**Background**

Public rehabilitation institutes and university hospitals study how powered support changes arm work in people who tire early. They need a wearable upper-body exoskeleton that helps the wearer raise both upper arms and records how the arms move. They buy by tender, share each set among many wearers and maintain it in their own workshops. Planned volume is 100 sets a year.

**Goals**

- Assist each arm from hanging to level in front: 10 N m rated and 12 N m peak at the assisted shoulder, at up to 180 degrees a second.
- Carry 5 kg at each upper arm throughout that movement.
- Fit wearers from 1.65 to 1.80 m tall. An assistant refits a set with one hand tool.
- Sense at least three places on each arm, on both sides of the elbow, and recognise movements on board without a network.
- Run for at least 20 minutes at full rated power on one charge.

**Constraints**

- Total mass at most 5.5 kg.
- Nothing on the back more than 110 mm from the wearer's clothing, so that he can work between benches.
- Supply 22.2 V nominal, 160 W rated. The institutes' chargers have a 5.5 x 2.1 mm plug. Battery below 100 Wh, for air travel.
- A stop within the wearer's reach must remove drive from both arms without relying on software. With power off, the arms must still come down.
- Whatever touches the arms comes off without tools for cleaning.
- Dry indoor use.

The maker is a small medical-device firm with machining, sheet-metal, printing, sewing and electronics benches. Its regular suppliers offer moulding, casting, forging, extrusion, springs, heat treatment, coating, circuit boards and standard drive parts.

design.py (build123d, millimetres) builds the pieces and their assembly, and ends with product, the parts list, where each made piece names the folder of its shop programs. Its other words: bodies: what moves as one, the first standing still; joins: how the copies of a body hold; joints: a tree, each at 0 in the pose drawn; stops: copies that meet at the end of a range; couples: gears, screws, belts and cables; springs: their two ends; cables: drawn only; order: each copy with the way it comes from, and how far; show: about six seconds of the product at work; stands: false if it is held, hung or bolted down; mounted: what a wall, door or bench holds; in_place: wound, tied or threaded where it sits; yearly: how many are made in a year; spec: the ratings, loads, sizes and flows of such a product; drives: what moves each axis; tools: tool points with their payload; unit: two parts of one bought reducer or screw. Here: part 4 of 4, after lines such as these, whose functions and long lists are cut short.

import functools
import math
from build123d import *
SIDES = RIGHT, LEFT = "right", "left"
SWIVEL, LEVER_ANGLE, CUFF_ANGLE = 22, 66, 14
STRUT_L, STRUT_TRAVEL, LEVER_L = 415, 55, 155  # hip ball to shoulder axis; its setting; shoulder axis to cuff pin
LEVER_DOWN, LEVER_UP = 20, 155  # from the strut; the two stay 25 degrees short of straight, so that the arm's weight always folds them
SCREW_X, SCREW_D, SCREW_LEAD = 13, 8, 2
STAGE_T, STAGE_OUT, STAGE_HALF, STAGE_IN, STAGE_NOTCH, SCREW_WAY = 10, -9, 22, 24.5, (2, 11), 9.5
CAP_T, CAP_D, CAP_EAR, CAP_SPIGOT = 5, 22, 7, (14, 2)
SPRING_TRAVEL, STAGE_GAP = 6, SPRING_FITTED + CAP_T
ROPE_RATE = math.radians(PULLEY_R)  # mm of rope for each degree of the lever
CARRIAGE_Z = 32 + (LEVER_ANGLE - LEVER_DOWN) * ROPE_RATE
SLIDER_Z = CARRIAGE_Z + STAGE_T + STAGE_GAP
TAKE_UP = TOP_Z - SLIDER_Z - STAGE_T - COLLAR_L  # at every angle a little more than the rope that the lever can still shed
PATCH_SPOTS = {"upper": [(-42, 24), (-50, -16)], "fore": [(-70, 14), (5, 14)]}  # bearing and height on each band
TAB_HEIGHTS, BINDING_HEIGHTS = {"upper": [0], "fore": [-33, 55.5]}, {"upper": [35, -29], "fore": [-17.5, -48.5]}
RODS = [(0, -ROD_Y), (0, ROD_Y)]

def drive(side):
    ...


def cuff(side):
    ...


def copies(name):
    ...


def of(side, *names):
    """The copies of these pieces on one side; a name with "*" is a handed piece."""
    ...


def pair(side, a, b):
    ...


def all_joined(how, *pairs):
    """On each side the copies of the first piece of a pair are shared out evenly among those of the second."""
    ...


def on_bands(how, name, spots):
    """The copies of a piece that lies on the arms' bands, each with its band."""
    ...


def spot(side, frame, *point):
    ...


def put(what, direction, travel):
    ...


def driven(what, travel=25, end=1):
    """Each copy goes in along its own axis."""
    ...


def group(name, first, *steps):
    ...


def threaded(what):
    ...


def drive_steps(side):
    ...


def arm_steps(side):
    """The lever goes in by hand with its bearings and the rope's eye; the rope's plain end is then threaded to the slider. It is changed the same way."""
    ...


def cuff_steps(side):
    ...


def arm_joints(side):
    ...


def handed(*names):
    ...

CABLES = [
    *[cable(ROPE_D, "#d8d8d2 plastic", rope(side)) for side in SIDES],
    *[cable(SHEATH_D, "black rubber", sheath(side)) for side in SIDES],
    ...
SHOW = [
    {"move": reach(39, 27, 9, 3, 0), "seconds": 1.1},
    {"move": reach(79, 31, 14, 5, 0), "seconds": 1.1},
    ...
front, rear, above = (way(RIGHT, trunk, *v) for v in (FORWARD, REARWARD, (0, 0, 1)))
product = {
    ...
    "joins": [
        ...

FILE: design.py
        *all_joined("press", ("Guide rod", "Bottom block"), ("Idler pin", "Bottom block"), ("Idler bearing", "Idler"), ("Steady inner ring", "Ball screw"), ("Foot pin", "Foot plug"),
                    ("Guide bush", "Slider"), ("Carriage bush", "Carriage"), ("Cheek pin", "*pod frame"), ("Shaft", "Pulley"), ("Pod inner ring", "Shaft"), ("Cheek inner ring", "Shaft"),
                    ("Stop pin", "Pulley"), ("Cuff bush", "Cuff nut")),
        *all_joined("press", ("Hip insert", "*hip plate"), ("Socket insert", "*hip socket"), ("Cuff insert", "Cuff shell")),  # melted in with a hot tip
        *all_joined("glue", ("Magnet", "Slider"), ("Elbow", "Bottom block"), ("Ferrule", "Elbow"), ("Foot plug", "Lower tube"), ("Clamp plug", "Upper tube"), ("Bumper", "Stop pin"),
                    ("Hip pad", "Hip mesh")),
        # thread locker on what turns or carries no preload
        *all_joined("glue", ("Tie screw", "Spring cap"), ("Lock nut", "Ball screw"), ("Ball stud", "Foot plug"), ("Cuff screw", "Cuff pin")),
        *[[screw, wheel, "glue"] for side in SIDES for screw, wheel in zip(of(side, "Wheel set screw"), of(side, "Screw wheel", "Motor wheel"))],
        # hook and loop: the pads peel off to reach the screws behind them, and the sleeve, a garment of its own that bends with the elbow, peels off the cuff's liner, as that does off its shell
        *all_joined("glue", ("Hip mesh", "*hip plate"), ("Upper sleeve", "Cuff liner"), ("Cuff liner", "Cuff shell")), *[["Lumbar mesh-1", f"{plate}-1", "glue"] for plate in handed("hip plate")],
        # each band is sewn to its sleeve along one line, and each tab to one end of its band; the tab's hooks grip the other end wherever it is drawn
        *all_joined("sew", ("Forearm sleeve", "Upper sleeve"), ("Sensor band", "Upper sleeve"), ("Forearm band", "Forearm sleeve")),
        *on_bands("sew", "Band binding", BINDING_HEIGHTS), *on_bands("sew", "Band tab", TAB_HEIGHTS), *on_bands("glue", "Strain patch", PATCH_SPOTS),
        *[[socket, cloth, "sew"] for side in SIDES for socket, cloth in zip(of(side, "Sleeve socket"), of(side, "Sensor band", "Upper sleeve"))],
        *all_joined("sew", ("Keeper", "Hip mesh"), ("Shoulder pad", "Shoulder strap"), ("Back loop", "Shoulder strap"), ("Front strap", "Shoulder strap"), ("Chest strap", "Front strap"),
                    ("Lower strap", "Waist strap")),
        # eyes sewn round a bar; the cuff's strap has no stitches: both its ends, drawn tight through their slots, grip by hook and loop
        *all_joined("sew", ("Waist strap", "*hip plate"), ("Front strap", "Ladder lock")), *all_joined("tie", ("Cuff strap", "Cuff shell")),

        # the free ends, which set the harness to the wearer
        *all_joined("clamp", ("Ladder lock", "Lower strap")), *[[strap, f"{name} buckle-1", "clamp"] for name in ("Waist", "Chest") for strap in copies(f"{name} strap")],
        ["Belt tail-1", "Waist strap-1", "sew"], ["Chest tail-1", "Chest strap-1", "sew"],
        ["Lumbar pad-1", "Lumbar mesh-1", "glue"], ["Stop button-1", "Front strap-1", "clamp"], ["Main switch-1", "Box lid-1", "snap"], ["Grommet-1", "Box base-1", "snap"],
    ],
    "joints": [joint for side in SIDES for joint in arm_joints(side)],
    "stops": [{"joint": f"{side} {joint}", "at": at, "between": pair(side, a, b)} for side in SIDES for joint, at, a, b in (
        ("length", 0, "Clamp screw", "Lower tube"), ("length", -STRUT_TRAVEL, "Clamp screw", "Lower tube"),
        ("series spring", 0, "Tie screw", "Carriage"), ("series spring", -SPRING_TRAVEL, "Guide bush", "Carriage"),
        ("take-up", 0, "Slider", "Spring cap"), ("take-up", TAKE_UP, "Guide bush", "Top block"),
        ("shoulder", LEVER_DOWN - LEVER_ANGLE, "Bumper", "*pod frame"), ("shoulder", LEVER_UP - LEVER_ANGLE, "Bumper", "*pod frame"))],
    "couples": [couple for side in SIDES for couple in (
        {"follows": f"{side} nut", "drive": f"{side} shoulder", "ratio": ROPE_RATE, "cable": True},
        {"follows": f"{side} screw", "drive": f"{side} nut", "ratio": -360 / SCREW_LEAD, "between": pair(side, "Ball screw", "Ball nut"), "unit": True},
        {"follows": f"{side} rotor", "drive": f"{side} screw", "between": pair(side, "Motor wheel", "Screw wheel"), "belt": of(side, "Belt")[0]})],
    "springs": [{"copy": spring, "from": [f"{side} carriage", spot(side, drive, x, y, CARRIAGE_Z + STAGE_T)], "to": [f"{side} {body}", spot(side, drive, x, y, z)]}
                for side in SIDES for name, body, z, spots in (("Series spring", "cap", SLIDER_Z - CAP_T, [(SCREW_X, 0)]), ("Take-up spring", "slider", SLIDER_Z, RODS))
                for spring, (x, y) in zip(of(side, name), spots)],
    # 0.11 N m x 157 x 0.66 (belt, screw, guides, idler and sheath together) is 11 N m; the series spring measures up to 12.9, where the bushes' ends carry.
    # The push on the arm is 69 N with the lever square to the strut and would be 206 N at its upper stop; above 145 degrees the Hall latch lowers the bridge's current limit.
    "drives": [{"joint": f"{side} shoulder", "by": pair(side, "Motor stator", "Motor rotor"), "rated": 10, "peak": 12, "speed": 180, "brake": False} for side in SIDES],
    "tools": [{"on": of(side, "Cuff shell")[0], "at": spot(side, cuff, 0, 0, 0), "payload_kg": 5} for side in SIDES],
    "cables": CABLES,
    "order": [
        *[step for side in SIDES for step in drive_steps(side)],
        group("drives", ["Chassis-1"], *[put([f"@{side} drive"], rear, 20) for side in SIDES], *driven(copies("Block screw"))),
        {"put": ["Back plate-1"]}, put(copies("Hip nut"), rear, 10), put(["Box base-1"], rear, 10), {"put": ["Grommet-1"], "in_place": "opened"},
        put(["Fan-1"], rear, 20), *driven(copies("Fan screw")),
        put(["@drives"], rear, 60), put(copies("Box washer"), front, 10), *driven(copies("Box screw")), put(["Battery-1"], rear, 60),
        group("deck", ["Deck-1"], put(["Power board-1", "Sensor board-1", "Computer-1"], rear, 15), *driven(copies("Board screw"))),
        put(["@deck"], rear, 50), *driven(copies("Deck screw")), {"put": ["Cable tie-1"], "in_place": "tied"},
        *[step for side in SIDES for step in (group(f"{side} hip plate", of(side, "*hip plate"), *driven(of(side, "Hip insert"), 10)), put([f"@{side} hip plate"], front, 20))],
        *driven(copies("Hip screw")),
        *[step for side in SIDES for step in arm_steps(side)],
        group("lid", ["Box lid-1"], *driven(["Main switch-1", "Charging socket-1"]), *driven(["Socket nut-1"], 15, -1)),
        put(["@lid"], rear, 60), *driven(copies("Lid screw")),
        put(["Lumbar mesh-1"], front, 20), put(["Lumbar pad-1"], front, 20),
        *[put([copy], above, 90) for copy in copies("Hip mesh") + copies("Hip pad")],
        put(["Waist buckle-1"], front, 20), *threaded([*copies("Waist strap"), "Belt tail-1", *copies("Keeper"), *copies("Back loop"), *copies("Shoulder strap"), *copies("Shoulder pad")]),
        *[step for side in SIDES for step in (
            group(f"{side} front strap", of(side, "Ladder lock") + ["Stop button-1"] * (side == RIGHT), *threaded(of(side, "Front strap"))), put([f"@{side} front strap"], front, 30))],
        *threaded(copies("Lower strap")), group("chest", ["Chest buckle-1"], *threaded([*copies("Chest strap"), "Chest tail-1"])), put(["@chest"], front, 20),
        *[step for side in SIDES for step in cuff_steps(side)],
    ],
    "show": SHOW,
    "stands": False,
    "mounted": ["Back plate-1"],
    "spec": {
        "grams": 4200,
        "volts": 22.2, "watts": 160, "loads": [{"joint": f"{side} shoulder", "newton_metres": 10} for side in SIDES],
    },
}
